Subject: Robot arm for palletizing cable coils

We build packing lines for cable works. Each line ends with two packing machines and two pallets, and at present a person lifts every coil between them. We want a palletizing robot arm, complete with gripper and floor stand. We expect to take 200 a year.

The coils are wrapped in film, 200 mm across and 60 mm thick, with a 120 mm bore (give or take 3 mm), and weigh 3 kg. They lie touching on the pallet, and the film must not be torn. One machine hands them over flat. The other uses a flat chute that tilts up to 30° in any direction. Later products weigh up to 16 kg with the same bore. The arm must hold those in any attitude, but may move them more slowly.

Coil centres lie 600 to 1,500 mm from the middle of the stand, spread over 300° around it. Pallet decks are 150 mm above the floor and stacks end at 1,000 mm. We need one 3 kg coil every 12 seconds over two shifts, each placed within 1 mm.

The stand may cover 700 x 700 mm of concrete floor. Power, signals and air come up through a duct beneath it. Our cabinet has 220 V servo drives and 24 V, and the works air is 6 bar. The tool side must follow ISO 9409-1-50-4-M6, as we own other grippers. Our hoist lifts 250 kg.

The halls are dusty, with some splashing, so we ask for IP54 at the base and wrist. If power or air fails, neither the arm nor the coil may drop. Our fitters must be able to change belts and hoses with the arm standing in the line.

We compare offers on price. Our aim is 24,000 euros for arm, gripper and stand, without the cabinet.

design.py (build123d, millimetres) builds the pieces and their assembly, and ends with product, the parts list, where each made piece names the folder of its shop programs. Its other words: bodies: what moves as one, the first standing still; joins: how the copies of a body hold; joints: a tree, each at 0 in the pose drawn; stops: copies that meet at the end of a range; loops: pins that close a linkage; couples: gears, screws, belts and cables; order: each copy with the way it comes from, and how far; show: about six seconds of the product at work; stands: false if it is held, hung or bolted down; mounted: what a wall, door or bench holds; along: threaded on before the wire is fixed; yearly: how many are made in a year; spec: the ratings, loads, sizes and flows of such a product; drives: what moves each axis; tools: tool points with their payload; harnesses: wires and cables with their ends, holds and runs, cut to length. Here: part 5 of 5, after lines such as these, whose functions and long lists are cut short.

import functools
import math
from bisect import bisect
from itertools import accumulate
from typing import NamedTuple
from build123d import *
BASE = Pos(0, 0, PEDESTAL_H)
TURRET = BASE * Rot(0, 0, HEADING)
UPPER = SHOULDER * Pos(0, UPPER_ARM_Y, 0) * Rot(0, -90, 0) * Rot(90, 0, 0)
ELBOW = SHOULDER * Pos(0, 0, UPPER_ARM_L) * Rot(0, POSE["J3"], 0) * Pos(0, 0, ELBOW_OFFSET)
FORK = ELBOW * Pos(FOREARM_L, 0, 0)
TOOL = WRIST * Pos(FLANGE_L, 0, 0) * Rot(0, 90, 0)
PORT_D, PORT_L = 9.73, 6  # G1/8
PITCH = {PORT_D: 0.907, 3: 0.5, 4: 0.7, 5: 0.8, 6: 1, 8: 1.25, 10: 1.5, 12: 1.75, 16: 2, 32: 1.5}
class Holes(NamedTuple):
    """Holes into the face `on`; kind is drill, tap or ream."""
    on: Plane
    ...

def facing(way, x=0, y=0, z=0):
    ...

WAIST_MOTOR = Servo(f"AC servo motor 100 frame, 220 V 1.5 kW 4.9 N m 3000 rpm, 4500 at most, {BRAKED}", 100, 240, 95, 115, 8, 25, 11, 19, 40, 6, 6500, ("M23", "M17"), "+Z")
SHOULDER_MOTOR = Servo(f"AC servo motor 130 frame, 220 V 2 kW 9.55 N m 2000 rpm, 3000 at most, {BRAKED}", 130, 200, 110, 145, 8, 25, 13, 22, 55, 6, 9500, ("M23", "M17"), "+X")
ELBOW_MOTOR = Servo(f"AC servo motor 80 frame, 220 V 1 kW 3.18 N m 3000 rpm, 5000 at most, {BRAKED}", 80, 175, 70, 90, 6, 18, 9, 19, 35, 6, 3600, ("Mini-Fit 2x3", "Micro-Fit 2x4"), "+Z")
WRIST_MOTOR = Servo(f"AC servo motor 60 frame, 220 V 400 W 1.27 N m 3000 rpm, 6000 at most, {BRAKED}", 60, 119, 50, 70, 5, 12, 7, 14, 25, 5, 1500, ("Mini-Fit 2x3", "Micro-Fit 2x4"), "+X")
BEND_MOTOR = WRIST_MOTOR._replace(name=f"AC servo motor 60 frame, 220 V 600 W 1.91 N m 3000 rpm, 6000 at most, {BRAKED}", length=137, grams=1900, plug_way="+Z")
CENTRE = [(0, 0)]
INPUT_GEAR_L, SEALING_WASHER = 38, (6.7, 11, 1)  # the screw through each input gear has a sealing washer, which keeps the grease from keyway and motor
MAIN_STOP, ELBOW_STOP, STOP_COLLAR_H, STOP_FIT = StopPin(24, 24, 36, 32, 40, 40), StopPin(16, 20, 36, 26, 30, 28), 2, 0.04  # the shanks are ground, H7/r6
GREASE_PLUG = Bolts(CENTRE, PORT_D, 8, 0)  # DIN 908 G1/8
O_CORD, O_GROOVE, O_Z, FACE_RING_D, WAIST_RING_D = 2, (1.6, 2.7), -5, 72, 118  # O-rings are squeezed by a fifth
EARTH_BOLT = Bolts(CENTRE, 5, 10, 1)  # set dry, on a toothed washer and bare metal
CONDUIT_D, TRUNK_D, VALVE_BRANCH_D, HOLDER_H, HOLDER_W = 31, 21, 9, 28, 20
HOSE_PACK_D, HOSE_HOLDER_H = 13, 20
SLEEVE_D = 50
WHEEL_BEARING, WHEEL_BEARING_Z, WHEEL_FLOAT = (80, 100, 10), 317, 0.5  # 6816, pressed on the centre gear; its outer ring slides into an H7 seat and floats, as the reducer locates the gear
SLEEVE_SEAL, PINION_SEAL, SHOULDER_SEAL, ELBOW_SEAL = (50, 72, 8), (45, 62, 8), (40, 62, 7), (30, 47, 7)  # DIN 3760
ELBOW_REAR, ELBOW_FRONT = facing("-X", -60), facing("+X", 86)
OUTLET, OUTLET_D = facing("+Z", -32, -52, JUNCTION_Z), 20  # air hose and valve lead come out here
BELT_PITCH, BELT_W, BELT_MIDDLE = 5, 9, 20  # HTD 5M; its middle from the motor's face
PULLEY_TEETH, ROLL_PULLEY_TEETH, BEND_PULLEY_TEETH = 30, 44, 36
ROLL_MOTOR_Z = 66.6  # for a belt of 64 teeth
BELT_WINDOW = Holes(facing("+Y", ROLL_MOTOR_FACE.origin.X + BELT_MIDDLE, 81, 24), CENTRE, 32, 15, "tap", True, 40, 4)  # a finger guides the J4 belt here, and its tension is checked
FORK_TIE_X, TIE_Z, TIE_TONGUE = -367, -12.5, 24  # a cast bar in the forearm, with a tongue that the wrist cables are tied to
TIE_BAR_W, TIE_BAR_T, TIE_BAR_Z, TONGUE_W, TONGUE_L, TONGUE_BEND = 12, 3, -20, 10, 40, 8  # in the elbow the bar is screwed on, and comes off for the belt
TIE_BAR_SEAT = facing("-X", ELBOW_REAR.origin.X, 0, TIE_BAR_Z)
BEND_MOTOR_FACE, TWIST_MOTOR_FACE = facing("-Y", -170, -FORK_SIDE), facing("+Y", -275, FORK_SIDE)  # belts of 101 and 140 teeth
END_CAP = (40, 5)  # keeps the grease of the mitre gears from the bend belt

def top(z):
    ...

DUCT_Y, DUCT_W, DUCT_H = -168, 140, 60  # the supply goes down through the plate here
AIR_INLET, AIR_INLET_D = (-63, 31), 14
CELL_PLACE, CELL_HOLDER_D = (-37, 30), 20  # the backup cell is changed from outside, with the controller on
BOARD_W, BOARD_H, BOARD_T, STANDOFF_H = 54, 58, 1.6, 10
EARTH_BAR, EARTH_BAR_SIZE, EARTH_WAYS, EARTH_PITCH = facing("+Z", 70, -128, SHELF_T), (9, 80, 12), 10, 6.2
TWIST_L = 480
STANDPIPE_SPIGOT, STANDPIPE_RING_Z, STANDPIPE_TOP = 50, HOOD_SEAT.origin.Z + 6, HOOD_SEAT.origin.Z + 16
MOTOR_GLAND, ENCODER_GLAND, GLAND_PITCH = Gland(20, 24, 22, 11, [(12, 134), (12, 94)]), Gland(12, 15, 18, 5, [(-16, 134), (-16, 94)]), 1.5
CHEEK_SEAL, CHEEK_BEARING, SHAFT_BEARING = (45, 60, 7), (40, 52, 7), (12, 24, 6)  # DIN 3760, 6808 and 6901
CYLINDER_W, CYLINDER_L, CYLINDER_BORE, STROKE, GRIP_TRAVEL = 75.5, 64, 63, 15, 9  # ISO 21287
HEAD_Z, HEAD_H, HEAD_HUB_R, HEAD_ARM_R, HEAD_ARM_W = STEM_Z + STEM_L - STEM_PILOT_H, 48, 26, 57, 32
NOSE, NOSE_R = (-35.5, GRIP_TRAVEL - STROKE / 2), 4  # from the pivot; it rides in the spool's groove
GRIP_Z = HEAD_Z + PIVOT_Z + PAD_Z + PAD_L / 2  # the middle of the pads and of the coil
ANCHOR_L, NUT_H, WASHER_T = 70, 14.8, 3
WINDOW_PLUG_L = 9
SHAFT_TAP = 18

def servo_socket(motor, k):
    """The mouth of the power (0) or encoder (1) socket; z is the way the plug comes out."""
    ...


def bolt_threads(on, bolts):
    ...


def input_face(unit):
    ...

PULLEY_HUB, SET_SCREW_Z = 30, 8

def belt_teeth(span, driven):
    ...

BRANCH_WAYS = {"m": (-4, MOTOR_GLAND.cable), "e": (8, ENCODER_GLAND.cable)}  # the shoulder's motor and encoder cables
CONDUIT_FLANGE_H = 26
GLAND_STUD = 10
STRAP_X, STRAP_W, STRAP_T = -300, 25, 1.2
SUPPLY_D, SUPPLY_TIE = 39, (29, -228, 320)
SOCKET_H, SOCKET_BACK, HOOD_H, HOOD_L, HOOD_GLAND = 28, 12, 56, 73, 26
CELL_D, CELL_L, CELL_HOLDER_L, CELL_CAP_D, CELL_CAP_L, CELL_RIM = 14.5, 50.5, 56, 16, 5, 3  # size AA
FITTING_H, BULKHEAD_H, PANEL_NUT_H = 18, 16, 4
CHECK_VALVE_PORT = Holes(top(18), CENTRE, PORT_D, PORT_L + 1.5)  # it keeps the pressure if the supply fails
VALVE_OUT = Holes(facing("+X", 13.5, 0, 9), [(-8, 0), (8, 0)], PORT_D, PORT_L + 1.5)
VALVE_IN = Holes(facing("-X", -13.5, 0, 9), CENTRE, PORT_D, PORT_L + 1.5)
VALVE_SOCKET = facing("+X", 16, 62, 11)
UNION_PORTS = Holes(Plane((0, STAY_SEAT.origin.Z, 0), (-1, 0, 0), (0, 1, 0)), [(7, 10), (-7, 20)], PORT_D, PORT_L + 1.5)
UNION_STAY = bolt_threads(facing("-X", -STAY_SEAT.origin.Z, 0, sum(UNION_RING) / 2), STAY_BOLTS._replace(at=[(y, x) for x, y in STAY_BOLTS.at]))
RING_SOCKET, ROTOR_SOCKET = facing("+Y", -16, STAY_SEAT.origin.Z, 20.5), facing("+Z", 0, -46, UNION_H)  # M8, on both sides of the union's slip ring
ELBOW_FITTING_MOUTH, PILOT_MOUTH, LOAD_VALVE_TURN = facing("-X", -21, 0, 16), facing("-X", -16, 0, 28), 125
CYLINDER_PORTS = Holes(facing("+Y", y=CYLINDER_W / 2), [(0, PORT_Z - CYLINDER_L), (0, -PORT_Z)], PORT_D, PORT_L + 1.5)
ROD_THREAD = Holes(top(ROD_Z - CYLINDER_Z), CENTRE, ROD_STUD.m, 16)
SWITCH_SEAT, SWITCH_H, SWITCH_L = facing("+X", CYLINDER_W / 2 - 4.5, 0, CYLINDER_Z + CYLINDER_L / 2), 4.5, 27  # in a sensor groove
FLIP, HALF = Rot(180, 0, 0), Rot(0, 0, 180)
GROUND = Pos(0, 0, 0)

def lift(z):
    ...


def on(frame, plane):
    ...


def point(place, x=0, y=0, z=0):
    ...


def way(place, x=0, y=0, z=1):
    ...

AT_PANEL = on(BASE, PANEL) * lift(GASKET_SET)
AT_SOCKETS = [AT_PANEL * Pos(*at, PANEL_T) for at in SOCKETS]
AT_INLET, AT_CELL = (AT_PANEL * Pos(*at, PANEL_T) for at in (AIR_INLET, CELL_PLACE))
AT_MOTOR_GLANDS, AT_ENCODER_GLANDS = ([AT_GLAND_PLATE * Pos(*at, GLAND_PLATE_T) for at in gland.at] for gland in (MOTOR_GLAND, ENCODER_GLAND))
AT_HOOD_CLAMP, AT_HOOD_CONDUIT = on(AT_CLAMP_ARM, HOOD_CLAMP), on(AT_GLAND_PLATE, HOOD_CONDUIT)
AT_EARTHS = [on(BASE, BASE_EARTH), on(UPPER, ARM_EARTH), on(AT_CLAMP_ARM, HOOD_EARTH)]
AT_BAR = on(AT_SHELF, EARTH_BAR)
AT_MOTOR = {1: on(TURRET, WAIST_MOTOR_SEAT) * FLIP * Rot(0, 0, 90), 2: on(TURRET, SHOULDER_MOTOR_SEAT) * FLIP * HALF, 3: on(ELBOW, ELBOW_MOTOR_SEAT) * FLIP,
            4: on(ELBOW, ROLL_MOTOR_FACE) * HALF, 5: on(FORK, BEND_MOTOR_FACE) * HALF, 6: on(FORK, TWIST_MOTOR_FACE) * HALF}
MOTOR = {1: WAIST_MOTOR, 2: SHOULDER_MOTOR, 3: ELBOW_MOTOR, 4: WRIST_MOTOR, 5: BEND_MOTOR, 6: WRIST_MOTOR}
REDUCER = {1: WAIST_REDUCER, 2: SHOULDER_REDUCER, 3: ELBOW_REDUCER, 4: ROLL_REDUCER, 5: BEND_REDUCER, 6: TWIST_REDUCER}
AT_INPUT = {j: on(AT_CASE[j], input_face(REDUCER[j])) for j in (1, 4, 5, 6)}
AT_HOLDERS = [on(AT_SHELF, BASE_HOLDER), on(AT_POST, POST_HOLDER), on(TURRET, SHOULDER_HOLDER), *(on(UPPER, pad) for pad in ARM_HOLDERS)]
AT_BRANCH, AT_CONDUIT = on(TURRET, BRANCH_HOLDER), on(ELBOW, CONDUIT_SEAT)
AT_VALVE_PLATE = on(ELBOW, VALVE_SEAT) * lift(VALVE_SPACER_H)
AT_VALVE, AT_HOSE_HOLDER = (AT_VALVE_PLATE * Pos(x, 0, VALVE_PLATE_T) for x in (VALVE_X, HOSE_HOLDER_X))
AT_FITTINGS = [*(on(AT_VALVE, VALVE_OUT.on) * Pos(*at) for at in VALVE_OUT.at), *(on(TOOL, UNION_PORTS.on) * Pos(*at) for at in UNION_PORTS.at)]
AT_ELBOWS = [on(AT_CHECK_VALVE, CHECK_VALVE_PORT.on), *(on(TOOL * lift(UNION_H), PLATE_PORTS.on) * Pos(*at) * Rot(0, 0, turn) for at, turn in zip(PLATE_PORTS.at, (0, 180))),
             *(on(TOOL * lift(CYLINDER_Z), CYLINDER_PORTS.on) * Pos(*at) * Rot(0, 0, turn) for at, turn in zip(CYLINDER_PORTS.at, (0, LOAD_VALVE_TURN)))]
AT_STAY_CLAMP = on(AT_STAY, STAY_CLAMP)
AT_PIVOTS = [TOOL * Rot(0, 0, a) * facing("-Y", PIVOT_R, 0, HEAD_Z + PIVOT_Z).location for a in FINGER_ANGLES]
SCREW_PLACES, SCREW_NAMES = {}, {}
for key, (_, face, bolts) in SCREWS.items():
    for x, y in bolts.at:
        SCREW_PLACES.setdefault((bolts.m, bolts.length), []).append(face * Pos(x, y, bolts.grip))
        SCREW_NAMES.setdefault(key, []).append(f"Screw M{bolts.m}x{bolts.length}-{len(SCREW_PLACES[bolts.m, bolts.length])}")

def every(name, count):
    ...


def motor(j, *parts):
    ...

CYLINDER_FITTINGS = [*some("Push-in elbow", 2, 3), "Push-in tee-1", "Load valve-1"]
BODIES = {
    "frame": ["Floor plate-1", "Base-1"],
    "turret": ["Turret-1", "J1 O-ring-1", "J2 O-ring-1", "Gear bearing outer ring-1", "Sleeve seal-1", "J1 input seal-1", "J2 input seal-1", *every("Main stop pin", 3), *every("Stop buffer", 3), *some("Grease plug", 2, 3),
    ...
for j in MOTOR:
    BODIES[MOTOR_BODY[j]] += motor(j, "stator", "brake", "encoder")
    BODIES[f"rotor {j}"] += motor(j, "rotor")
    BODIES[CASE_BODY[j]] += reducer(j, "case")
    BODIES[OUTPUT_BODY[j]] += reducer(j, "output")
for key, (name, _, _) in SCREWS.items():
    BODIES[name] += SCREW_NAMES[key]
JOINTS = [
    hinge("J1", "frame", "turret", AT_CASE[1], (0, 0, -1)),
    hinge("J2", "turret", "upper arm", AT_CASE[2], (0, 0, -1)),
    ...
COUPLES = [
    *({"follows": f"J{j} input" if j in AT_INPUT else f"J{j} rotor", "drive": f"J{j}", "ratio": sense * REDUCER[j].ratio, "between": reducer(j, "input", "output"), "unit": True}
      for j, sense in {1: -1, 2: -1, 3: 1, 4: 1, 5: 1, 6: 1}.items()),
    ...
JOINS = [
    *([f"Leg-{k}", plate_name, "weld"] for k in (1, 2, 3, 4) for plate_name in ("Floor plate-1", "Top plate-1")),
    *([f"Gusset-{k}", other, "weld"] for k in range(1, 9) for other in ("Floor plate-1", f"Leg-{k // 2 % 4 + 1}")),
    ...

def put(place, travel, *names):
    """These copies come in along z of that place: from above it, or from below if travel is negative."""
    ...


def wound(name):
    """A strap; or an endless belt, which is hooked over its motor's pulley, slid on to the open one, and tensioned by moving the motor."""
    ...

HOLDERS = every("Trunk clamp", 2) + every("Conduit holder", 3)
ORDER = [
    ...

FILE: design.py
    *(step for k, at in enumerate(AT_PIVOTS, 1) for step in (put(on(at, facing("+X")), 50, f"@finger {k}"), put(at, 40, f"Finger pin-{k}"))),
    put(AT_ELBOWS[1], 20, *CYLINDER_FITTINGS), put(AT_CELL, 70, "Backup cell-1"), put(AT_CELL, 20, "Cell holder cap-1"), put(AT_PANEL, 40, *every("Plug hood", 2)), wound("Supply tie-1"),
    put(TOOL, 80, "Cable coil-1"),  # with the fingers drawn in
]


# ---------------------------------------------------------------- Wiring
# The controller stands in a cabinet of its own; its stop circuit opens the drives' contactor, and the spring brakes close.
#   Rail or device        Source or driver in the cabinet      Volts, amps        Way
#   Motors J1 to J6       one servo stage each                 220 V, see AMPS    motor cable, socket 1, Arm harness
#   Brakes J1 to J6       one brake output each                24 V, 0.3 to 0.9   motor cable, socket 1, Arm harness
#   Gripper valve         I/O board output                     24 V, 0.13         motor cable, socket 1, Arm harness
#   Gripped, released     two I/O board inputs                 24 V, 0.03         motor cable, socket 1, Arm harness, tool hoses, slip ring, cylinder switch
#   Encoders J1 to J6     RS-485 input of each servo stage     5 V, 0.1 each      signal cable, socket 2, encoder board, Arm harness
#   Encoder screens       FG of each servo stage                                  signal cable, socket 2, encoder board and its standoffs, drain wires, each encoder's case
#   Turn counters         cell in the connector plate          3.6 V              fused lead, encoder board, Arm harness
#   Earth                 cabinet's earth bar                                     leading PE contact of socket 1, earth bar; from there to base, cable hood, upper arm and each motor
#   Air                   works supply, with pressure switch   6 bar              inlet, Arm harness, check valve, valve, tool hoses, air union, load valve
# The valve grips at rest and lets go when powered, so that a stop drops no coil. With no coil the piston runs past the switch's "gripped" window.
# Every wire that lies beside a motor phase is insulated for 600 V. The clamps and ties are closed with J1 and J4 at zero.
# Outside the castings the wires lie in conduit or in a screened cable's jacket. J5 and J6 are reached through the Wrist harness, from two plug pairs at the elbow.
ENCODER_PINS = ["+5V", "GND", "SD{}+", "SD{}-", "VBAT", "GND", "FG"]
ENCODER_COLOURS = ["red", "black", "blue", "violet", "orange", "brown", "grey"]  # the last is the screen's drain wire, sleeved
LINK_PINS = ["+5V_IN", "+5V_IN", "GND", "GND", *(f"SD{j}{sign}" for j in MOTOR for sign in "+-"), "FG", "FG"]
SWITCH_PINS = [("+24V", "brown"), ("RELEASED", "white"), ("0V", "blue"), ("GRIPPED", "black")]  # M8, IEC 60947-5-2
FLEX = "PTFE flex 600 V"
PE_WIRE = f"AWG14 {FLEX} green-yellow"
POWER_PAIR, ENCODER_PAIR = {5: 1, 6: 7}, {5: 1, 6: 8}  # the first pin of J5 and of J6 in the plug pairs at the elbow
AMPS = {1: (7.5, "AWG16", 0.8), 2: (9.5, "AWG14", 0.9), 3: (5.2, "AWG18", 0.5), 5: (4.5, "AWG18", 0.3), **{j: (2.6, "AWG20", 0.3) for j in (4, 6)}}  # phase, its wire, brake
CONTACTS = [*(f"{phase}{j}" for j in MOTOR for phase in "UVW"), *(f"BRAKE{j}{sign}" for j in MOTOR for sign in "+-"), "VALVE+", "VALVE-", *(net for net, _ in SWITCH_PINS)]  # the phases of J1 and J2 take the six of 16 A
CONDUIT, HOSE = "conduit 23", {"kind": "black PU hose", "d": 6}
SOCKET_BY = {"M23": "M23 6", "M17": "M17 7"}


def end(copy, by, place, **more):
    return {"on": copy, "by": by, "at": point(place), "out": way(place), "row": way(place, 1, 0, 0), **more}


def motor_end(j, k):
    plug, later = MOTOR[j].plugs[k], {"after": f"@drive {j}"} if j > 4 else {}
    return end(motor(j, "brake", "encoder")[k], SOCKET_BY.get(plug, plug), on(AT_MOTOR[j], servo_socket(MOTOR[j], k)), fitted_in_place=True, keyed="by the length of its branch", **later)


def insert_end(k):
    return end(f"Panel socket-{k}", "heavy-duty 42", AT_SOCKETS[k - 1] * FLIP * lift(SOCKET_BACK), drawn=f"Panel socket-{k}", amps=10, fitted_in_place=True)


def clamp(copy, place, height):
    return {"by": copy, "at": point(place, z=height), "along": way(place, 1, 0, 0)}


def tie(copy, place, x):
    return {"tie": copy, "at": point(place, x), "along": way(place, 1, 0, 0)}


def passage(copy, place, height):
    return {"by": copy, "at": point(place, z=height / 2), "along": way(place)}


def run(start, length, stop, place=GROUND, *led, **laid):
    return {"via": [start, length, *(point(place, *p) for p in led), stop], **laid}


def supplied(net, to, size, colour, amps):
    return [net, f"power.{CONTACTS.index(net) + 1}", to, f"{size} {FLEX} {colour}", amps]


def motor_cores(j):
    """Net, size, colour and amps at each pin of a motor's power plug."""
    amps, size, brake = AMPS[j]
    return [*((f"{phase}{j}", size, colour, amps) for phase, colour in zip("UVW", ("red", "white", "black"))), ("PE", size, "green-yellow", 0),
            (f"BRAKE{j}+", "AWG22", "yellow", brake), (f"BRAKE{j}-", "AWG22", "blue", brake)]


def motor_wires(j, to, first=1):
    """From the socket and the earth bar to an end, from its pin `first` on."""
    return [[net, f"bar.{j}", f"{to}.{pin}", f"{size} {FLEX} {colour}", 0] if net == "PE" else supplied(net, f"{to}.{pin}", size, colour, amps)
            for pin, (net, size, colour, amps) in enumerate(motor_cores(j), first)]

def servo_cable(j):
    """Its jacket ends inside the hood, its screen in the gland and in the plug's shell; the cores go on loose through the waist."""
    return {"kind": f"4x{AMPS[j][1]} + 2xAWG22 screened PUR servo cable 600 V", "d": MOTOR_GLAND.cable, "from": f"s{j}", "to": f"m{j}",
            "cores": [[net, str(pin), str(pin), f"{colour} {size}", amps] for pin, (net, size, colour, amps) in enumerate(motor_cores(j), 1)]}


def encoder_cable(j, start, stop, first=(1, 1)):
    return {"kind": "6x0.14 screened twisted-pair robot cable", "d": ENCODER_GLAND.cable, "from": start, "to": stop,
            "cores": [[net.format(j), *(str(pin + k) for pin in first), colour, 0.1] for k, (net, colour) in enumerate(zip(ENCODER_PINS, ENCODER_COLOURS))]}


def lead(name, start, stop, length, cable, place=GROUND, *led):
    """One hose or ready-made cable between two ends."""
    return {"name": name, "ends": {"a": start, "b": stop}, "runs": [run("a", length, "b", place, *led)], "cables": [{**cable, "from": "a", "to": "b"}]}


def duct(x):
    """The supply goes into the floor duct; its cores and the way on to the cabinet are left out"""
    return {"by": "open", "at": [x, DUCT_Y, 2], "out": [0, 0, 1]}


def supply(name, k, x, cable):
    tied = {"by": "Supply tie-1", "at": point(Pos(*SUPPLY_TIE), (1.5 - k) * SUPPLY_D), "along": [0, 0, -1]}
    return {**lead(name, hood_end(k), duct(x), 0, cable), "holds": {"tie": tied}, "runs": [run("a", 242, "tie", cover="conduit 29"), run("tie", 322, "b", cover="conduit 29")]}


def fitting_end(k, mouth=ELBOW_FITTING_MOUTH, turn=0):
    return end(CYLINDER_FITTINGS[k - 1], "fitting", on(AT_ELBOWS[k] * Rot(0, 0, turn), mouth))


def earth_end(k):
    at = AT_EARTHS[k - 1]
    return {"on": f"Earth washer-{k}", "by": "ring M5", "at": point(at, z=EARTH_BOLT.grip), "out": way(at, 1, 0, 0), "row": way(at)}


def bar_end(*ways):
    at = on(AT_BAR, facing("-X", -EARTH_BAR_SIZE[0] / 2, 0, EARTH_BAR_SIZE[2] / 2))
    place = lambda k: Pos((k - (EARTH_WAYS + 1) / 2) * EARTH_PITCH, 0)
    return end("Earth bar-1", "ferrule", at * place(sum(ways) / len(ways)), pins={str(k): point(at * place(k)) for k in ways})


def switch_pair(side, mate):
    """The M8 plug pair under the valve plate, where the hose pack parts from the arm."""
    return end("Valve plate-1", "M8 4", on(AT_VALVE_PLATE, facing(side, 86, -5, -6)), mates=mate, fitted_in_place=True)


def wrist_pairs(side, mate):
    """The two plug pairs under the roll cup, where the wrist's leads part from the arm."""
    return {name: end("Elbow housing-1", plug, on(ELBOW, facing(side, -66, y, z)), mates=f"{mate}.{name}", fitted_in_place=True)
            for name, plug, y, z in (("motors", "Mini-Fit 2x6", -47, 70), ("encoders", "Micro-Fit 2x7", -52, 55))}


def hood_end(k):
    return end(f"Panel socket-{k}", "heavy-duty 42", on(AT_SOCKETS[k - 1], facing("-Y", 0, -HOOD_L / 2 - HOOD_GLAND, SOCKET_H + HOOD_H - 22)), drawn=f"Plug hood-{k}", amps=10, keyed="coding pins")


ARM_HARNESS = {
    "name": "Arm", "after": SCREW_NAMES["holder 5"][-1],
    "ends": {"power": insert_end(1), "bar": bar_end(*range(1, EARTH_WAYS)), "bond": earth_end(2), "hood": earth_end(3), "switch": switch_pair("-Y", "Tool hoses.switch"),
             "air": end("Air inlet-1", "fitting", AT_INLET * FLIP * lift(BULKHEAD_H)),
             **{f"b{j}": {"board": "Encoder board-1", "ref": f"J{j}", "keyed": "numbered sleeves"} for j in MOTOR},
             **{f"{name}{j}": motor_end(j, k) for j in (1, 2, 3, 4) for k, name in enumerate("me")}, **wrist_pairs("+X", "Wrist"),
             **{f"s{j}": {"on": f"Motor gland-{j}", "by": "strip", "at": point(at, z=-GLAND_STUD - 8), "along": way(at)} for j, at in enumerate(AT_MOTOR_GLANDS, 1)},
             "coil": end("Valve-1", "M8 3", on(AT_VALVE, VALVE_SOCKET), fitted_in_place=True), "valve": end("Push-in elbow-1", "fitting", on(AT_ELBOWS[0], ELBOW_FITTING_MOUTH))},
    "holds": {**{f"c{k + 1}": clamp(name, AT_HOLDERS[k], HOLDER_H) for k, name in enumerate(HOLDERS)},
              **{f"branch_{name}": clamp("Branch clamp-1", AT_BRANCH * Pos(0, y), HOSE_HOLDER_H) for name, (y, _) in BRANCH_WAYS.items()},
              "c6": {"by": "Conduit flange-1", "at": point(AT_CONDUIT, z=CONDUIT_FLANGE_H / 2), "along": way(AT_CONDUIT, z=-1)},
              "split": {"at": point(BASE, 15, -120, 58), "along": way(BASE, -0.8, 0.6, 0)}, "outlet": {"by": "Grommet-1", "at": point(on(ELBOW, OUTLET), z=-5), "along": way(ELBOW)},
              "top": clamp("Hood clamp-1", AT_HOOD_CLAMP, HOSE_HOLDER_H), "exit": passage("Conduit flange-2", AT_HOOD_CONDUIT, CONDUIT_FLANGE_H),
              **{f"gm{j}": passage(f"Motor gland-{j}", at, MOTOR_GLAND.height - GLAND_STUD) for j, at in enumerate(AT_MOTOR_GLANDS, 1)},
              **{f"ge{j}": passage(f"Encoder gland-{j}", at, ENCODER_GLAND.height - GLAND_STUD) for j, at in enumerate(AT_ENCODER_GLANDS, 1)},
              "well": {"at": point(ELBOW, -2, 60, -88), "along": way(ELBOW, 0.1, 1, -0.25)}},
    "runs": [
        run("power", 72, "split", cover="ties"), run("bar", 55, "split"), run("split", 97, "c1", cover="ties"), run("air", 168, "c1", BASE, (-66, -125, 88), (-50, -108, 62), (-24, -100, 48)),
        *(run(f"b{j}", 120 if j < 4 else 112, "c1") for j in MOTOR),
        run("c1", 462, "c2", BASE, (-72, 5, 54), (-52, 64, 40), (12, 84, 28), (70, 54, 24), (86, 2, 24), (66, -30, 24), (34, -24, 23), (10, -7, 29), cover="sleeve"),  # slack to draw the connector plate out
        run("c2", TWIST_L + 18, "top"), run("top", 80, "hood"),
        run("top", 148, "s1", TURRET, (-25, -10, 586), (-52, -16, 556)), run("top", 186, "s2", TURRET, (-25, -10, 586), (-52, -16, 556)), run("s1", 24, "gm1"), run("s2", 24, "gm2"),
        run("top", 200, "ge1", TURRET, (-24, 4, 595), (-54, 8, 560)), run("top", 230, "ge2", TURRET, (-28, 4, 590), (-56, 8, 558)),
        run("gm1", 430, "m1", TURRET, (-175, 12, 495), (-195, 50, 430), (-165, 74, 375), (-105, 81, 372)),
        run("ge1", 215, "e1", TURRET, (-150, 45, 505), (-135, 100, 465), (-92, 115, 452)),
        run("gm2", 400, "branch_m", TURRET, (-175, 10, 465), (-195, 80, 415), (-150, 150, 356), (-90, 172, 330)),
        run("ge2", 340, "branch_e", TURRET, (-150, 45, 462), (-152, 108, 395), (-118, 158, 335), (-75, 173, 316)),
        run("branch_m", 153, "m2"), run("branch_e", 180, "e2"),
        run("top", 285, "exit", TURRET, (-33, 0, 595), (-66, 0, 560), (-52, 5, 480), cover="ties"),
        run("exit", 305, "c3", TURRET, (-180, -22, 425), (-180, -95, 395), (-120, -122, 380), cover=CONDUIT),
        run("c3", 440, "c4", TURRET, (60, -150, 372), (160, -175, 385), (185, -160, 470), cover=CONDUIT),
        run("c4", 112, "bond"),
        run("c4", 540, "c5", UPPER, (380, 0, 46), cover=CONDUIT),
        run("c5", 500, "c6", ELBOW, (0, -160, -125), (55, -225, -45), (30, -220, 40), (-12, -160, 60), cover=CONDUIT),
        run("c6", 245, "well", ELBOW, (-19, -48, 30), (-17, -20, -22), (-12, 22, -48), cover="sleeve"), run("well", 50, "m3"), run("well", 92, "e3"),
        run("c6", 115, "m4", ELBOW, (-50, -50, 38)), run("c6", 146, "e4", ELBOW, (-66, -52, 38)),
        run("c6", 90, "outlet"), run("outlet", 76, "valve"),
        run("outlet", 250, "coil", ELBOW, (-18, -58, 140), (10, -52, 128), (35, -20, 127), (50, 35, 128), (52, 58, 146), cover="sleeve"),
        run("outlet", 160, "switch", ELBOW, (-15, -66, 142), (35, -72, 132), (62, -60, 129), cover="sleeve"),
        run("c6", 70, "motors"), run("c6", 68, "encoders"),
    ],
    "wires": [*(wire for j, to in {1: "s1", 2: "s2", 3: "m3", 4: "m4"}.items() for wire in motor_wires(j, to)), *(wire for j, pin in POWER_PAIR.items() for wire in motor_wires(j, "motors", pin)),
              ["PE", "power.PE", "bar.7", PE_WIRE], ["PE", "bar.8", "bond.1", PE_WIRE], ["PE", "bar.9", "hood.1", PE_WIRE],
              supplied("VALVE+", "coil.4", "AWG22", "black", 0.13), supplied("VALVE-", "coil.3", "AWG22", "blue", 0.13),  # ISO 20401
              *(supplied(net, f"switch.{pin}", "AWG22", colour, 0.03) for pin, (net, colour) in enumerate(SWITCH_PINS, 1))],
    "cables": [servo_cable(1), servo_cable(2), *(encoder_cable(j, f"b{j}", f"e{j}") for j in (1, 2, 3, 4)), *(encoder_cable(j, f"b{j}", "encoders", (1, pin)) for j, pin in ENCODER_PAIR.items()),
               {**HOSE, "from": "air", "to": "valve"}],
}
# For a change of the J4 belt both pairs are pulled, and the belt passes over them; meanwhile a spare cell on the socket "keep" backs the turn counters of J5 and J6.
KEPT = [(pin + k, ENCODER_PINS[k], ENCODER_COLOURS[k]) for pin in ENCODER_PAIR.values() for k in (4, 5)]
WRIST_HARNESS = {
    "name": "Wrist", "after": ARM_HARNESS["after"],
    "ends": {**wrist_pairs("-X", "Arm"), **{f"{name}{j}": motor_end(j, k) for j in (5, 6) for k, name in enumerate("me")},
             "keep": end("Tie bar-1", "JST SM 4", on(ELBOW, TIE_BAR_SEAT) * Pos(-26, 0, TIE_BAR_T))},
    "holds": {"t1": tie("Tie bar-1", ELBOW, ELBOW_REAR.origin.X + 0.6 * TONGUE_L), "t2": tie("Forearm-1", FORK, FORK_TIE_X + 0.6 * TIE_TONGUE)},
    "runs": [run("motors", 185, "t1", ELBOW, (-110, -42, 52), (-118, -22, 20), (-85, 0, 0), cover="sleeve"), run("encoders", 165, "t1", ELBOW, (-106, -38, 42), (-110, -16, 16), (-80, 0, 0)),
             run("encoders", 110, "keep", ELBOW, (-102, -42, 20)),
             run("t1", 505, "t2", ELBOW, (20, 0, 0), (110, 0, 0)),
             run("t2", 220, "m5", FORK, (-310, -12, -38), (-215, -30, -42), cover="sleeve"), run("t2", 245, "e5", FORK, (-310, 4, -38), (-230, -12, -40)),
             run("t2", 98, "m6", FORK, (-320, -15, 32), cover="sleeve"), run("t2", 104, "e6", FORK, (-320, -28, 30))],
    "wires": [*([net, f"motors.{first + k}", f"m{j}.{k + 1}", f"{size} {FLEX} {colour}", amps] for j, first in POWER_PAIR.items() for k, (net, size, colour, amps) in enumerate(motor_cores(j))),
              *([net, f"encoders.{pin}", f"keep.{k}", f"AWG26 {FLEX} {colour}", 0.01] for k, (pin, net, colour) in enumerate(KEPT, 1))],
    "cables": [encoder_cable(j, "encoders", f"e{j}", (pin, 1)) for j, pin in ENCODER_PAIR.items()],
}
HARNESSES = [
    ARM_HARNESS, WRIST_HARNESS,
    {"name": "Signal link", "after": SCREW_NAMES["board"][-1], "ends": {"socket": insert_end(2), "board": {"board": "Encoder board-1", "ref": "J7"}}, "runs": [run("socket", 75, "board", cover="twisted")],
     "wires": [[net, f"socket.{pin}", f"board.{pin}", f"AWG24 {'white' if pin % 2 else 'blue'}", 0.3 if pin < 5 else 0.02] for pin, net in enumerate(LINK_PINS, 1)]},
    {"name": "Battery lead", "after": SCREW_NAMES["board"][-1], "runs": [run("cell", 125, "board", BASE, (-50, -108, 88), (-72, -118, 62), (-70, -135, 46), cover="twisted")],
     "ends": {"cell": end("Cell holder-1", "lead", AT_CELL * FLIP * lift(CELL_HOLDER_L), pitch=2), "board": {"board": "Encoder board-1", "ref": "J8"}},
     "wires": [["CELL", "cell.1", "board.1", "AWG26 red", 0.01], ["GND", "cell.2", "board.2", "AWG26 black", 0.01]]},
    {"name": "Base earth", "after": SCREW_NAMES["base earth"][-1], "ends": {"base": earth_end(1), "bar": bar_end(EARTH_WAYS)}, "wires": [["PE", f"bar.{EARTH_WAYS}", "base.1", PE_WIRE]],
     "runs": [run("base", 290, "bar", BASE, (40, -70, 185), (0, -95, 160), (-25, -92, 125), (10, -85, 80), (35, -92, 42))]},
    {"name": "Tool hoses", "ends": {**{f"f{k}": end(f"Push-in fitting-{k}", "fitting", at * lift(FITTING_H)) for k, at in enumerate(AT_FITTINGS, 1)},
                                    "switch": switch_pair("+Y", "Arm.switch"), "ring": end("Air union ring-1", "M8 4", on(TOOL, RING_SOCKET))},
     "holds": {"clamp": clamp("Hose clamp-1", AT_HOSE_HOLDER, HOSE_HOLDER_H), "wrist": clamp("Hose clamp-2", AT_STAY_CLAMP, HOSE_HOLDER_H)},
     "runs": [run("f1", 65, "clamp"), run("f2", 65, "clamp"), run("switch", 135, "clamp", ELBOW, (68, 48, 138), (58, 44, 162), (48, 20, 166)), run("wrist", 81, "f3"), run("wrist", 87, "f4"), run("wrist", 66, "ring"),
              run("clamp", 1150, "wrist", FORK, (-500, 0, 125), (-315, 0, 94), (-275, 0, 90), (-250, 0, 90), (-205, 50, 88), (-215, 112, 20), (-205, 135, -70), (-130, 180, -130), (-45, 185, -147), cover="sleeve")],
     "cables": [{**HOSE, "from": "f1", "to": "f3"}, {**HOSE, "from": "f2", "to": "f4"},
                {"kind": "4x0.14 robot cable", "d": 3.9, "from": "switch", "to": "ring", "cores": [[net, str(pin), str(pin), colour, 0.03] for pin, (net, colour) in enumerate(SWITCH_PINS, 1)]}]},
    lead("Release hose", fitting_end(1), fitting_end(3), 118, HOSE),
    lead("Grip hose", fitting_end(2), fitting_end(4), 110, HOSE),
    lead("Pilot hose", fitting_end(3, PILOT_MOUTH), fitting_end(4, PILOT_MOUTH, -LOAD_VALVE_TURN), 72, {**HOSE, "d": 4}),
    lead("Switch lead", end("Cylinder switch-1", "mould", on(TOOL, SWITCH_SEAT) * Pos(0, SWITCH_L / 2 - 3, SWITCH_H)), end("Air union rotor-1", "M8 4", on(TOOL, ROTOR_SOCKET)), 135,
         {"kind": "ready-made sensor cable", "d": 2.9, "amps": 0.03}, TOOL, (52, -12, 91), (46, -44, 94), (14, -48, 92)),
    supply("Motor cable", 1, 42, {"kind": "ready-made screened motor cable", "d": 22, "amps": 9.5}),
    supply("Signal cable", 2, 2, {"kind": "ready-made screened data cable", "d": 12, "amps": 0.6}),
    lead("Air supply", end("Air inlet-1", "fitting", AT_INLET * lift(BULKHEAD_H)), duct(-40), 720, HOSE, GROUND, (-60, -240, 620), (-45, -215, 480), (-80, -195, 330), (-60, -180, 150)),
]


# ---------------------------------------------------------------- Pieces
def threads(*patterns, male=False, pitch=None):
    return [{"male": male, "d": h.d, "pitch": pitch or PITCH[h.d], "from": point(h.on.location, x, y), "to": point(h.on.location, x, y, -h.depth)} for h in patterns for x, y in h.at]


def stud(d, length, pitch=None):
    return threads(Holes(top(0), CENTRE, d, length), male=True, pitch=pitch)


def made(material, finish, *names):
    return {name: {"folder": name.lower().replace(" ", "_"), "material": material, "finish": finish} for name in names}


def bought(name, material, finish, grams, **more):
    return {"bought": name, "material": material, "finish": finish, "grams": grams, **more}


def servo_pieces(name, unit):
    return {f"{name} motor stator": bought(unit.name, "steel", "black paint", 0.56 * unit.grams),
            f"{name} motor rotor": bought(unit.name, "steel", "bright steel", 0.24 * unit.grams, threads=threads(Holes(top(unit.shaft_l), CENTRE, 6, SHAFT_TAP))),
            f"{name} motor brake": bought(unit.name, "steel", "black paint", 0.16 * unit.grams),
            f"{name} motor encoder": bought(unit.name, "aluminium", "#26282b plastic", 0.04 * unit.grams)}


def reducer_pieces(j):
    unit, bearing = REDUCER[j], 300 * (j < 4)
    taps = [] if j not in AT_INPUT else threads(bolt_threads(input_face(unit), unit.input)._replace(**({"depth": 5.3} if j > 3 else {})))
    pieces = {f"J{j} reducer case": bought(unit.name, "alloy steel", "grey steel", unit.grams[0] - 2 * bearing),
              f"J{j} reducer output": bought(unit.name, "alloy steel", "bright steel", unit.grams[1], threads=threads(bolt_threads(top(unit.out_z), unit.output))),
              f"J{j} reducer input": bought(unit.name, "alloy steel", "bright steel", unit.grams[2], threads=taps)}
    if j < 4:
        pieces[f"J{j} main bearing"] = bought(unit.name, "bearing steel", "bright steel", bearing)
        pieces[f"J{j} O-ring"] = bought(f"O-ring {unit.body - 2 * O_CORD} x {O_CORD} NBR 70", "rubber NBR", "black rubber", 2)
    return pieces


def gland_pieces(name, gland, grams):
    label = f"EMC cable gland M{gland.m}x{GLAND_PITCH} for {gland.cable} mm cable, IP68, with O-ring and toothed lock nut"
    return {name: bought(label, "brass", "nickel", 0.8 * grams, threads=stud(gland.m, GLAND_STUD, GLAND_PITCH)),
            f"{name} nut": bought(label, "brass", "nickel", 0.2 * grams, threads=threads(Holes(top(PANEL_NUT_H), CENTRE, gland.m, PANEL_NUT_H), pitch=GLAND_PITCH))}


def bearing_pieces(name, code, size, grams):
    label = f"deep groove ball bearing {code}-2RS, {size[0]} x {size[1]} x {size[2]}"
    return {f"{name} outer ring": bought(label, "bearing steel", "bright steel", 0.7 * grams), f"{name} inner ring": bought(label, "bearing steel", "bright steel", 0.3 * grams)}


ORANGE, GREY = "#f08a1c paint", "#7d8287 paint"
CONNECTOR = "heavy-duty connector size 10B, modular insert with 6 crimp contacts of 16 A and 36 of 10 A + PE, 400 V, coded, bulkhead housing and side-entry hood"
UNION = "rotary air union for ISO 9409-1-50-4-M6, two ways G1/8, axial outlets with O-rings, 8 bar, with four-way slip ring 24 V 2 A on M8 sockets"
CYLINDER = f"compact air cylinder {CYLINDER_BORE} x {STROKE}, inside thread M10, ISO 21287, double acting, ports G1/8, with a fitted two-point magnetic switch 24 V PNP on an M8 lead"
CELL_HOLDER = "panel holder for one AA cell, M20x1 with nut, screw cap, sprung contacts, lead with 0.25 A fuse"
INLET = "push-in bulkhead union 6 mm, M14x1, with nut"
PIECES = {
    **made("mild steel S235", GREY, "Floor plate", "Top plate", "Leg", "Gusset", "Web"),
    **made("ductile iron", ORANGE, "Base", "Turret"),
    **made("aluminium A356", ORANGE, "Upper arm", "Elbow housing", "Forearm", "Wrist body", "Elbow cup", "Roll cup", "Fork cover"),  # the foundry treats the links to T6 before they are machined
    **made("aluminium 6061-T6", ORANGE, "Roll hub", "Fork cheek"),
    **made("aluminium A356", "black paint", "Cable hood"), **made("mild steel S235", "black paint", "Gland plate", "Clamp arm"),
    **made("steel C45", ORANGE, "Shoulder thrust ring", "Elbow thrust ring"),
    **made("mild steel S235", "zinc steel", "Connector plate", "Clamp shelf", "Bottom cover", "Roll motor plate", "Wrist motor plate", "Valve plate", "Union stay", "Clamp post", "Tie bar"),
    **made("alloy steel 42CrMo4", "bright steel", "Centre gear", "Waist pinion"),
    **made("alloy steel 42CrMo4", "blackened steel", "Cable sleeve", "Trunnion", "Cross shaft", "Bevel shaft", "Tool flange", "Spool", "Finger", "Main stop pin", "Elbow stop pin", "Stop bush"),
    **made("aluminium 6061-T6", "aluminium", "Roll pulley", "Bend pulley", "Cylinder plate", "Stem plate", "Stem", "Gripper head", "Standpipe"),
    **made("stainless steel 304", "stainless steel", "Push rod", "Trunnion shim", "Bevel shim"),
    **made("acetal (POM)", "white plastic", "Guard tube", "Sleeve liner"),
    **made("rubber NBR", "black rubber", "Cover gasket", "Panel gasket", "Hood gasket", "Finger pad"),
    **made("FR4", "green", "Encoder board"),
    **servo_pieces("Waist", WAIST_MOTOR), **servo_pieces("Shoulder", SHOULDER_MOTOR), **servo_pieces("Elbow", ELBOW_MOTOR), **servo_pieces("Wrist", WRIST_MOTOR), **servo_pieces("Bend", BEND_MOTOR),
    **{name: piece for j in REDUCER for name, piece in reducer_pieces(j).items()},
    **bearing_pieces("Gear bearing", 6816, WHEEL_BEARING, 150), **bearing_pieces("Cheek bearing", 6808, CHEEK_BEARING, 33), **bearing_pieces("Shaft bearing", 6901, SHAFT_BEARING, 11),
    **{name: bought("radial shaft seal DIN 3760 A {} x {} x {} NBR".format(*size), "rubber NBR", "black rubber", size[1] // 3)
       for name, size in {"J1 input seal": PINION_SEAL, "J2 input seal": SHOULDER_SEAL, "J3 input seal": ELBOW_SEAL, "Cheek seal": CHEEK_SEAL}.items()},
    "Sleeve seal": bought("radial shaft seal with dust lip DIN 3760 AS {} x {} x {} NBR".format(*SLEEVE_SEAL), "rubber NBR", "black rubber", 25),
    **{f"J{j} belt": bought(f"timing belt round-tooth 5 mm, {BELT_W} wide, endless, {BELT_PITCH * count} long, {count} teeth", "rubber", "black rubber", round(0.15 * count), flexible=True)
       for j, count in {4: belt_teeth(ROLL_MOTOR_Z, ROLL_PULLEY_TEETH), 5: belt_teeth(-BEND_MOTOR_FACE.origin.X, BEND_PULLEY_TEETH), 6: belt_teeth(-TWIST_MOTOR_FACE.origin.X, PULLEY_TEETH)}.items()},
    **{name: bought(f"timing pulley HTD 5M, 30 teeth, 9 mm belt, {flanges}, bore 14, keyway", "aluminium 6061", "aluminium", 62, threads=threads(Holes(facing("+Y", 0, PULLEY_HUB / 2, SET_SCREW_Z), CENTRE, 4, 8)))
       for name, flanges in {"Keyed pulley": "two flanges", "Open pulley": "one flange"}.items()},
    "Pulley set screw": {"bought": "ISO4026 M4x8"},
    **{f"{hand}-hand mitre gear": bought(f"spiral mitre gear module 1.5, 20 teeth, {hand.lower()} hand, hardened and ground, bore 10", "alloy steel", "blackened steel", 45) for hand in ("Right", "Left")},
    "Snap ring": bought("snap ring SW 40 x 1.5 for shafts, a circlip without lugs", "spring steel", "blackened steel", 3),
    "Gear pin": bought("coiled spring pin ISO 8750 3 x 20", "spring steel", "blackened steel", 1),
    "Key": bought("parallel key DIN 6885 A 5 x 5 x 16", "steel", "bright steel", 3),
    **{f"Screw M{m}x{length}": {"bought": f"ISO4762 M{m}x{length}"} for m, length in SCREW_PLACES},
    "Anchor stud": bought("bonded anchor stud M16, the part above the floor", "steel", "blackened steel", 110, threads=threads(Holes(top(ANCHOR_L), CENTRE, 16, ANCHOR_L), male=True)),  # 125 more is bonded in the concrete
    "Anchor nut": {"bought": "ISO4032 M16", "finish": "blackened steel"},
    "Washer M16": {"bought": "ISO7089 M16"},
    "Earth washer": bought("toothed lock washer DIN 6798 A 5.3", "spring steel", "zinc steel", 0.3),
    "Earth bar": bought(f"earth terminal bar, {EARTH_WAYS} screw terminals for 0.5 to 6 mm2", "brass", "brass", 65),
    "Pinion washer": bought("bonded sealing washer M6, {} x {} x {}, steel with an NBR bead".format(*SEALING_WASHER), "steel", "zinc steel", 0.5),
    "Foot dowel": {"bought": "ISO2338 12x40"},
    "Cheek dowel": {"bought": "ISO2338 6x16"},
    "Tool dowel": {"bought": "ISO2338 6x12"},
    **{name: bought(f"hardened dowel pin {d} m6 x {length}, steel, ISO 8734", "bearing steel", "bright steel", grams)
       for name, (d, length, grams) in {"Finger pin": (6, HEAD_ARM_W, 7), "Output dowel": (10, 20, 12), "Roll dowel": (6, 12, 3), "Wrist dowel": (4, 8, 1)}.items()},
    "J1 output O-ring": bought(f"O-ring {WAIST_RING_D - O_CORD} x {O_CORD} NBR 70", "rubber NBR", "black rubber", 1),
    "Output O-ring": bought(f"O-ring {FACE_RING_D - O_CORD} x {O_CORD} NBR 70", "rubber NBR", "black rubber", 1),
    "Sleeve O-ring": bought(f"O-ring {SLEEVE_D} x {O_CORD} NBR 70", "rubber NBR", "black rubber", 1),
    "Standpipe O-ring": bought(f"O-ring {STANDPIPE_SPIGOT - 2 * O_CORD} x {O_CORD} NBR 70", "rubber NBR", "black rubber", 1),
    "End cap": bought("sealing end cap {} x {}, NBR on a steel cup".format(*END_CAP), "rubber NBR", "black rubber", 8),
    "Rod bush": bought("wrapped PTFE-lined bush 12 x 14 x 10", "bronze", "bronze", 3),
    "Spacer": bought("aluminium spacer 6.4 x 14 x 15", "aluminium", "aluminium", 5),
    "Standoff": bought("hexagon standoff M3 x 10, male and female", "brass", "brass", 2, threads=stud(3, 4) + threads(Holes(top(STANDOFF_H), CENTRE, 3, 7))),
    "Grease plug": bought("screw plug DIN908 G1/8, steel, hexagon socket 5, with sealing ring", "steel", "zinc steel", 7, threads=stud(GREASE_PLUG.m, GREASE_PLUG.length)),
    "Window plug": bought("screw plug M32x1.5, hexagon socket, with sealing ring", "PA6", "black plastic", 10, threads=stud(BELT_WINDOW.d, WINDOW_PLUG_L)),
    **{name: bought(f"polyurethane buffer sleeve {pin.buffer_d} x {pin.buffer_l} for a {pin.d} mm pin, 90 Shore A", "rubber", "black rubber", grams)
       for name, pin, grams in [("Stop buffer", MAIN_STOP, 40), ("Elbow stop buffer", ELBOW_STOP, 17)]},
    "Trunk clamp": bought("two-piece cable clamp 21 mm", "PA6", "black plastic", 32),
    "Branch clamp": bought("twin cable clamp 11 and 5 mm on a foot", "PA6", "black plastic", 11),
    "Hood clamp": bought("cable clamp 21 mm on a foot", "PA6", "black plastic", 9),
    "Conduit holder": bought("two-piece conduit clamp 31 mm", "PA6", "black plastic", 30),
    "Conduit flange": bought("conduit flange fitting 31 mm with strain relief and face seal", "PA6", "black plastic", 35),
    "Hose clamp": bought("hose pack clamp 13 mm on a foot", "PA6", "black plastic", 8),
    "Hose eye": bought("hose guide ring 20 mm on a foot", "PA6", "#d8502a plastic", 9),
    "Hose strap": bought(f"hook-and-loop strap {STRAP_W} wide, 800 long", "fabric", "#e8602a plastic", 12, flexible=True),
    "Supply tie": bought("cable tie 7.6 x 300", "PA6", "white plastic", 3, flexible=True),
    "Grommet": bought("sealing grommet for a 20 mm hole in a 10 mm wall, 9 mm bundle", "rubber", "black rubber", 3),
    **gland_pieces("Motor gland", MOTOR_GLAND, 40), **gland_pieces("Encoder gland", ENCODER_GLAND, 15),
    "Panel socket": bought(CONNECTOR, "aluminium", "aluminium", 170),
    "Plug hood": bought(CONNECTOR, "aluminium", "aluminium", 240),
    "Backup cell": bought("primary cell ER14505, size AA, 3.6 V 2.4 Ah", "steel", "#5b3f8c plastic", 18),
    "Cell holder": bought(CELL_HOLDER, "PA6", "black plastic", 14, threads=stud(CELL_HOLDER_D, CELL_HOLDER_L, 1) + threads(Holes(top(CELL_RIM), CENTRE, CELL_CAP_D, CELL_CAP_L + 2), pitch=1)),
    "Cell holder nut": bought(CELL_HOLDER, "PA6", "black plastic", 1, threads=threads(Holes(top(PANEL_NUT_H), CENTRE, CELL_HOLDER_D, PANEL_NUT_H), pitch=1)),
    "Cell holder cap": bought(CELL_HOLDER, "PA6", "black plastic", 3, threads=stud(CELL_CAP_D, CELL_CAP_L, 1)),
    "Air inlet": bought(INLET, "brass", "nickel", 22, threads=stud(AIR_INLET_D, BULKHEAD_H, 1)),
    "Air inlet nut": bought(INLET, "brass", "nickel", 4, threads=threads(Holes(top(PANEL_NUT_H), CENTRE, AIR_INLET_D, PANEL_NUT_H), pitch=1)),
    "Valve": bought("pneumatic solenoid valve 5/2, spring return, G1/8, 24 V DC 3 W, M8 socket, with silencers", "aluminium", "#3a3d42 paint", 130, threads=threads(VALVE_OUT, VALVE_IN)),
    "Check valve": bought("pneumatic check valve G1/8, flow from female to male, 10 bar", "brass", "nickel", 18, threads=stud(PORT_D, PORT_L) + threads(CHECK_VALVE_PORT)),
    "Load valve": bought("pilot-operated check valve G1/8, push-in 6 mm, pilot 4 mm, 10 bar", "brass", "nickel", 26, threads=stud(PORT_D, PORT_L)),
    "Push-in tee": bought("push-in double swivel G1/8 for 6 and 4 mm hose", "brass", "black plastic", 20, threads=stud(PORT_D, PORT_L)),
    "Push-in elbow": bought("push-in elbow G1/8 for 6 mm hose", "brass", "black plastic", 14, threads=stud(PORT_D, PORT_L)),
    "Push-in fitting": bought("push-in fitting G1/8 for 6 mm hose", "brass", "nickel", 9, threads=stud(PORT_D, PORT_L)),
    "Air union rotor": bought(UNION, "aluminium", "aluminium", 290),
    "Air union ring": bought(UNION, "aluminium", "aluminium", 200, threads=threads(UNION_PORTS) + threads(UNION_STAY)),
    "Cylinder body": bought(CYLINDER, "aluminium", "aluminium", 720, threads=threads(CYLINDER_PORTS)),
    "Cylinder switch": bought(CYLINDER, "PA6", "black plastic", 1),
    "Cylinder rod": bought(CYLINDER, "stainless steel", "stainless steel", 180, threads=threads(ROD_THREAD)),
    "Cable coil": bought("film-wrapped coil of 100 m building wire", "PVC", "#2f5f9e plastic", 3200, prop=True),
}

# Rated and peak N m and degrees a second at each joint: the lesser of the reducer's rating and of motor torque x ratio x efficiency.
# The peaks of J1 to J3 are for emergency stops, when the waist's bearings bear 4900 N m; those of J4 to J6 are allowed at every start and stop.
# Wrist load limits: 105 N m of weight and 6 kg m2 about J4 and J5, 80 N m on the J6 bearing. The controller sets ramps and speeds from the load's data:
#   N m at full reach                                                  J5 steady, in ramps    J6 bearing    J4 bearing    J1 bearings
#   allowed                                                            140, 204               187           580           2450
#   16 kg, tool down, full speed in 0.35 s                             125, 146               139           572           2120
#   16 kg, tool tilted or level, three quarters of full speed in 1 s   135, 157               118           481           1540
#   a coil of 3 kg, tool any way, full speed in 0.35 s                 56, 89                 60            437           1710
RATINGS = {1: (560, 1680, 150), 2: (920, 2770, 148), 3: (412, 1020, 160), 4: (110, 304, 273), 5: (140, 204, 300), 6: (34, 74, 375)}
PAYLOAD_KG, GRIPPER_KG = 16, 4  # the payload is held at the pads; 20 kg on the flange in all
ARM_KG, PEDESTAL_KG, COIL_KG = 180, 130, 3
AIR_FLOWS = [{"of": "air", "bar": 6, "bore": 2.5, "in": point(fitting, z=FITTING_H - 3), "out": point(on(elbow, ELBOW_FITTING_MOUTH), z=-3)} for fitting, elbow in zip(AT_FITTINGS[2:], AT_ELBOWS[1:3])]

product = {
    "name": "Six-axis cable coil palletizing robot",
    "yearly": 200,
    "pieces": PIECES,
    "bodies": BODIES,
    "joins": JOINS,
    "joints": JOINTS,
    "couples": COUPLES,
    "loops": [{"type": "slot", "between": ["push rod", f"finger {k}"], "at": point(at, *NOSE), "axis": way(at), "along": way(at, 1, 0, 0)} for k, at in enumerate(AT_PIVOTS, 1)],
    "stops": [{"joint": "grip", "at": -GRIP_TRAVEL, "between": ["Cylinder rod-1", "Cylinder body-1"]}, {"joint": "grip", "at": 0, "between": ["Finger pad-1", "Cable coil-1"]}],
    "drives": [*({"joint": f"J{j}", "by": motor(j, "stator", "rotor"), "rated": rated, "peak": peak, "speed": speed, "brake": True, **({"with": "J5"} if j == 6 else {})} for j, (rated, peak, speed) in RATINGS.items()),
               {"joint": "grip", "by": ["Cylinder body-1", "Cylinder rod-1"], "rated": 1680, "peak": 1680, "speed": 40}],  # at 6 bar, less a tenth for friction
    "tools": [{"on": "Gripper head-1", "at": point(TOOL, z=GRIP_Z), "payload_kg": PAYLOAD_KG}],
    "order": ORDER,
    "harnesses": HARNESSES,
    "show": [
        {"move": {"grip": -GRIP_TRAVEL}, "seconds": 0.3}, {"move": {"grip": 0}, "seconds": 0.3},
        {"move": {"J2": -22, "J3": 6, "J5": 16, "J4": 12}, "seconds": 0.9},
        {"move": {"J1": 175, "J2": -26, "J3": 46, "J4": 0, "J5": -20, "J6": 175}, "seconds": 1.7},
        {"move": {"J2": -2, "J3": 57, "J5": -55}, "seconds": 0.9},
        {"move": {"grip": -GRIP_TRAVEL}, "seconds": 0.3}, {"move": {"grip": 0}, "seconds": 0.2},
        {"move": {"J2": -26, "J3": 46, "J5": -20}, "seconds": 0.7},
        {"move": {"J1": 0, "J2": 0, "J3": 0, "J5": 0, "J6": 0}, "seconds": 1.7},
    ],
    "stands": False,
    "mounted": ["Floor plate-1", *every("Anchor stud", 4)],
    "spec": {"grams": 1000 * (ARM_KG + PEDESTAL_KG + GRIPPER_KG + COIL_KG), "mates": [["Tool flange-1", "PCD 50"]], "volts": 220, "watts": 5900, "flows": AIR_FLOWS},
}
